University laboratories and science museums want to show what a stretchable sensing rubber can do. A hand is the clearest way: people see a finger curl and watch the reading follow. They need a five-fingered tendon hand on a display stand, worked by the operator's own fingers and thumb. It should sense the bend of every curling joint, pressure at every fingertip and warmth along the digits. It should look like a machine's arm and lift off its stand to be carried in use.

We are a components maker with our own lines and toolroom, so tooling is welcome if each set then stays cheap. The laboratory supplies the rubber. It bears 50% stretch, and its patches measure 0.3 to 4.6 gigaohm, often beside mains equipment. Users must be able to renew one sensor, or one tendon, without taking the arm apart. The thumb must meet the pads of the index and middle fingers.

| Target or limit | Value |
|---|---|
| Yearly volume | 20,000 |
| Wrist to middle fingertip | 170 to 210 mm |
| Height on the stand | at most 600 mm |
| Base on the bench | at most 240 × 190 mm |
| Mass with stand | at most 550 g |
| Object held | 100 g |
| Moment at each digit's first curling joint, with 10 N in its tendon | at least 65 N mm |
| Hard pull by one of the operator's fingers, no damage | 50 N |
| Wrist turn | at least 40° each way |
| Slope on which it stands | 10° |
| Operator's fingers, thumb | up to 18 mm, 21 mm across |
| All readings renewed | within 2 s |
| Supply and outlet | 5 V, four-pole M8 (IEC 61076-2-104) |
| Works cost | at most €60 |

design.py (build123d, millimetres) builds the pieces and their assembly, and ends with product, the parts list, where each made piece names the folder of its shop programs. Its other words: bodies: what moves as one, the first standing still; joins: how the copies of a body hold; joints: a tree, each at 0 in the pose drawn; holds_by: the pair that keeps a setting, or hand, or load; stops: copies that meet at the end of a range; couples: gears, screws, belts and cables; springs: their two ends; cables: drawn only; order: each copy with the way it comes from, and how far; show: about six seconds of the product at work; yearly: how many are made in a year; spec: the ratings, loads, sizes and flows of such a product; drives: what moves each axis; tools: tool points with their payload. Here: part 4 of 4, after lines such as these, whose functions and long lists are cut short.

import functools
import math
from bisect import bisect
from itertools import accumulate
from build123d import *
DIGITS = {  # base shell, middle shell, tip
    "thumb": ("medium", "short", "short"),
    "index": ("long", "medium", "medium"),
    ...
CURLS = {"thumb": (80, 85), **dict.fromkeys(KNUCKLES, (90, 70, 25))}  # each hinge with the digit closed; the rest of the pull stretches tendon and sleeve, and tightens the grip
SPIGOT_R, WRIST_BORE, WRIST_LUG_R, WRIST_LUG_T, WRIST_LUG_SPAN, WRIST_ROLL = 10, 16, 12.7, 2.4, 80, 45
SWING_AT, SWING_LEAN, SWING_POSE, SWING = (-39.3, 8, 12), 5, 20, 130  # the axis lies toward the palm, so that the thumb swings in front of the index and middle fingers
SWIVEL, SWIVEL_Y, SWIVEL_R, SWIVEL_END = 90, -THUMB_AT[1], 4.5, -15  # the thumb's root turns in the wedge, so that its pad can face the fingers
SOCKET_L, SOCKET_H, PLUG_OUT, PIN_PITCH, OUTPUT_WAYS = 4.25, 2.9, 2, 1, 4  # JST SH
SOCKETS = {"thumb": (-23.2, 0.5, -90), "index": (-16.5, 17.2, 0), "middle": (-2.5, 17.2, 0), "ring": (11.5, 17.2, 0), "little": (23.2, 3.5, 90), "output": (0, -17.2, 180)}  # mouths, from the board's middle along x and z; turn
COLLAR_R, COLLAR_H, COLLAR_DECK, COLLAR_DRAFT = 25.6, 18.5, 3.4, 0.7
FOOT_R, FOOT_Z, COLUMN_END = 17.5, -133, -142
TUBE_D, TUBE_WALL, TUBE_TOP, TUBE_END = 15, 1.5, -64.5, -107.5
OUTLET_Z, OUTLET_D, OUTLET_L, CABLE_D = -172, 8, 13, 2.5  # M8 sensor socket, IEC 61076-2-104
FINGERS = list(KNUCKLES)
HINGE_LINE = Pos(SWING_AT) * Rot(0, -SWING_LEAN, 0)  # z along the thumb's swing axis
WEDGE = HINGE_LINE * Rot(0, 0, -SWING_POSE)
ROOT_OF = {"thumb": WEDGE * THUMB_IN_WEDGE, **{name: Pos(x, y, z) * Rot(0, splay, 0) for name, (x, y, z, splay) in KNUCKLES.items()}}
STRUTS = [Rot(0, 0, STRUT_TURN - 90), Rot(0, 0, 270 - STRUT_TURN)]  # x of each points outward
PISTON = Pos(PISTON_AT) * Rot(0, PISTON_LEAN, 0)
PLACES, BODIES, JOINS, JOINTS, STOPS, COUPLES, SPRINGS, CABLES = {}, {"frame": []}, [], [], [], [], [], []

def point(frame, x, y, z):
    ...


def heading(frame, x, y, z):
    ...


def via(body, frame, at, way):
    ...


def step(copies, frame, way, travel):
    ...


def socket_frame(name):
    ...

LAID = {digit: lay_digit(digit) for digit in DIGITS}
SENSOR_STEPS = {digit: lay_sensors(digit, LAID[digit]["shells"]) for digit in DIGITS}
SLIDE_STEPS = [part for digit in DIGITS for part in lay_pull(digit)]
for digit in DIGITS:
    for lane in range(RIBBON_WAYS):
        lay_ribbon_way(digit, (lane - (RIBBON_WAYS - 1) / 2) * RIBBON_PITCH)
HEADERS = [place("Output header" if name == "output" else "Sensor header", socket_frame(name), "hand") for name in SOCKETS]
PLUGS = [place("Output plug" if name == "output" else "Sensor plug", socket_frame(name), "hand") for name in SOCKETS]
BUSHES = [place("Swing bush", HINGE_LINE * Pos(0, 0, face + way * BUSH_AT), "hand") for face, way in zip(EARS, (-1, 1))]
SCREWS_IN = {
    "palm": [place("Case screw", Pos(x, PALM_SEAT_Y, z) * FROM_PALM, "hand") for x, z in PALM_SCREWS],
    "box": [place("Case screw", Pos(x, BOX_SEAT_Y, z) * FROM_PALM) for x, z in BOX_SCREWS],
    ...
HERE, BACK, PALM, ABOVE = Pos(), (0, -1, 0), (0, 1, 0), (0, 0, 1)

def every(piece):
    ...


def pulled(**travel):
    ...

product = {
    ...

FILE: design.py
    "tools": [{"on": "Palm shell-1", "at": point(HERE, 4, 20, 60), "payload_kg": 0.1}],
    # Supply: 5 V, 20 mA, from the laboratory's recorder through the M8 outlet and the four-core cable (5 V, ground, and a serial line each way).
    # Sensors: 14 for strain, 5 for pressure on the fingertips and 9 for warmth on the segments. Their studs bear on gold pads of the digits' boards.
    #   A digit's boards and six-way ribbons are soldered flat, tested, and laid on its open spine in one step; only the stiff end of the last ribbon is fed
    #   through the root, and it is creased where it turns aside. The ways are drive A (strain), drive B (touch), guard, and a read line for each segment.
    #   The drive lines rest at 2.5 V and go to ground in turn; a multiplexer takes the 14 read lines to an integrator that holds them at 2.5 V.
    #   It gathers a patch's current for one period of the mains, timed by a crystal, so that hum cancels; a scan takes 1 s.
    # There are no motors, brakes or fans, so there is no stop circuit. The cable's sheath is drawn up to its plug, where it is stripped
    # The first ten lines carry no current: they are the PTFE sleeves and, in them, the braided tendons. Both are laid in the open box, each tendon knotted
    #   behind the stop in its slide, and are led up the forearm as it is built; the sleeves are pushed into the digits' roots. Each tendon is then drawn
    #   over the rungs and marked taut; with the digit curled, its second stop is crimped on at the mark and knotted behind. It is renewed through its
    #   window in the lid, on the side that no strut covers, and from under the grip pad.
    "cables": [
        *CABLES,
        {"d": CABLE_D, "finish": "black rubber", "through": [
            via("hand", socket_frame("output"), (0, -PLUG_OUT, SOCKET_H / 2), (0, -1, 0)), via("hand", HERE, (0.5, 2.4, 6), (0, 0, -1)),
            *[via("frame", HERE, (0, 2.4, z), (0, 0, -1)) for z in (-COLLAR_H, TUBE_END, COLUMN_END)], via("frame", HERE, (0, -0.8, OUTLET_Z + 8), (0, 0, -1)), via("frame", HERE, (0, -0.8, OUTLET_Z), (0, 0, -1))]},
    ],
    "order": [
        {"put": ["Stand-1"]},
        {"group": "grip", "steps": [
            {"put": ["Slide box-1"]}, *SLIDE_STEPS, step(every("Slide spring"), HERE, PALM, 20),
            {"group": "lid", "steps": [{"put": ["Box lid-1"]}, step(["Outlet-1"], HERE, BACK, 25), step(["Outlet nut-1"], HERE, PALM, 15)]},
            step(["@lid"], HERE, PALM, 25), step(SCREWS_IN["box"], HERE, PALM, 15)]},
        step(["@grip"], HERE, ABOVE, 30), step(["Rear frame-1"], HERE, ABOVE, 120),  # until the struts lift it, the frame lies on the box's shoulders
        step(["Column front-1"], HERE, BACK, 30), step(["Guide tube-1"], HERE, PALM, 25), step(["Cone-1"], HERE, PALM, 40), step(["Column rear-1"], HERE, PALM, 40), step(SCREWS_IN["column"], HERE, PALM, 15),
        {"group": "piston", "steps": [{"put": ["Piston-1"]}, step(["Piston cap-1"], PISTON, ABOVE, 10)]}, step(["@piston"], HERE, BACK, 25), step(SCREWS_IN["piston"], HERE, PALM, 15),
        step(["Band-1"], HERE, BACK, 30), step(SCREWS_IN["band"], HERE, PALM, 25), step(["Brace-1"], HERE, PALM, 20), step(SCREWS_IN["brace"], HERE, PALM, 25),
        step(["Collar-1"], HERE, ABOVE, 20), step(SCREWS_IN["collar"], HERE, ABOVE, 25),
        step(["Friction ring-1"], HERE, ABOVE, 15),
        {"group": "back of the hand", "steps": [
            {"put": ["Hand back-1"]},
            *[part for finger in FINGERS for part in ({"group": finger, "steps": LAID[finger]["spine"]}, step([f"@{finger}"], HERE, PALM, 35))],
            *[{"put": [bush], "path": [[7 * way * v for v in heading(HINGE_LINE, 0, 0, 1)], [-10, 0, 0]]} for bush, way in zip(BUSHES, (-1, 1))],
            {"group": "thumb base", "steps": [
                {"put": ["Thumb back-1"]},
                {"group": "thumb", "steps": [*LAID["thumb"]["spine"], step(["Swivel ring-1"], ROOT_OF["thumb"], (0, 0, -1), 6)]}, step(["@thumb"], WEDGE, PALM, 25)]},
            {"put": ["@thumb base"], "path": [[3.5 * v for v in heading(WEDGE, *BACK)], [-20, -20, 0]]},
            step(["Thumb palm-1"], WEDGE, PALM, 30), step(SCREWS_IN["thumb"], WEDGE, PALM, 15)]},
        step(["@back of the hand"], HERE, BACK, 40),
        step(["Comb-1"], HERE, PALM, 20),  # the sleeves are laid in it, and pushed into the roots, before the board covers them
        {"group": "readout", "steps": [{"put": ["Readout board-1"]}, step(HEADERS, HERE, PALM, 10)]},
        step(["@readout"], HERE, PALM, 15), step(SCREWS_IN["board"], HERE, PALM, 20),
        *[{"put": [plug], "path": [[3.5 * v for v in heading(socket_frame(name), 0, -1, 0)], [0, 15, 0]]} for plug, name in zip(PLUGS, SOCKETS)],
        step(["Palm shell-1"], HERE, PALM, 45), step(SCREWS_IN["palm"], HERE, PALM, 35),
        *[part for digit in DIGITS for part in LAID[digit]["tip"]],
        *[step(names, turn, (1, 0, 0), 25) for k, turn in enumerate(STRUTS) for names in ([f"Strut-{k + 1}"], SCREWS_IN["struts"][k])],
        *[part for digit in DIGITS for part in SENSOR_STEPS[digit]],
    ],
    "show": [
        {"move": pulled(thumb=0.6, index=1, middle=1, ring=1), "seconds": 1},
        {"move": {**pulled(index=1, middle=1, ring=1), "wrist roll": -WRIST_ROLL}, "seconds": 0.8},
        {"move": {**pulled(thumb=0.85, little=1), "thumb swing": 20}, "seconds": 1},
        {"move": {**pulled(index=0.35, middle=0.35, ring=0.35, little=0.35), "thumb swing": SWING - SWING_POSE, "thumb 1": SWIVEL, "wrist roll": WRIST_ROLL}, "seconds": 1.4},
        {"move": {**pulled(thumb=0.25, index=0.56), "thumb swing": 92}, "seconds": 1},
        {"move": {**pulled(), "thumb swing": 0, "thumb 1": 0, "wrist roll": 0}, "seconds": 1.2},
    ],
    "spec": {
        "grams": 440,
        "volts": 5,
        "work": [{"drive": f"{digit} pull", "by": "finger", "out": f"{digit} {1 + (digit == 'thumb')}", "travel": CURLS[digit][0], "newtons": 65} for digit in DIGITS],  # N mm, for 10 N in the tendon
    },
}
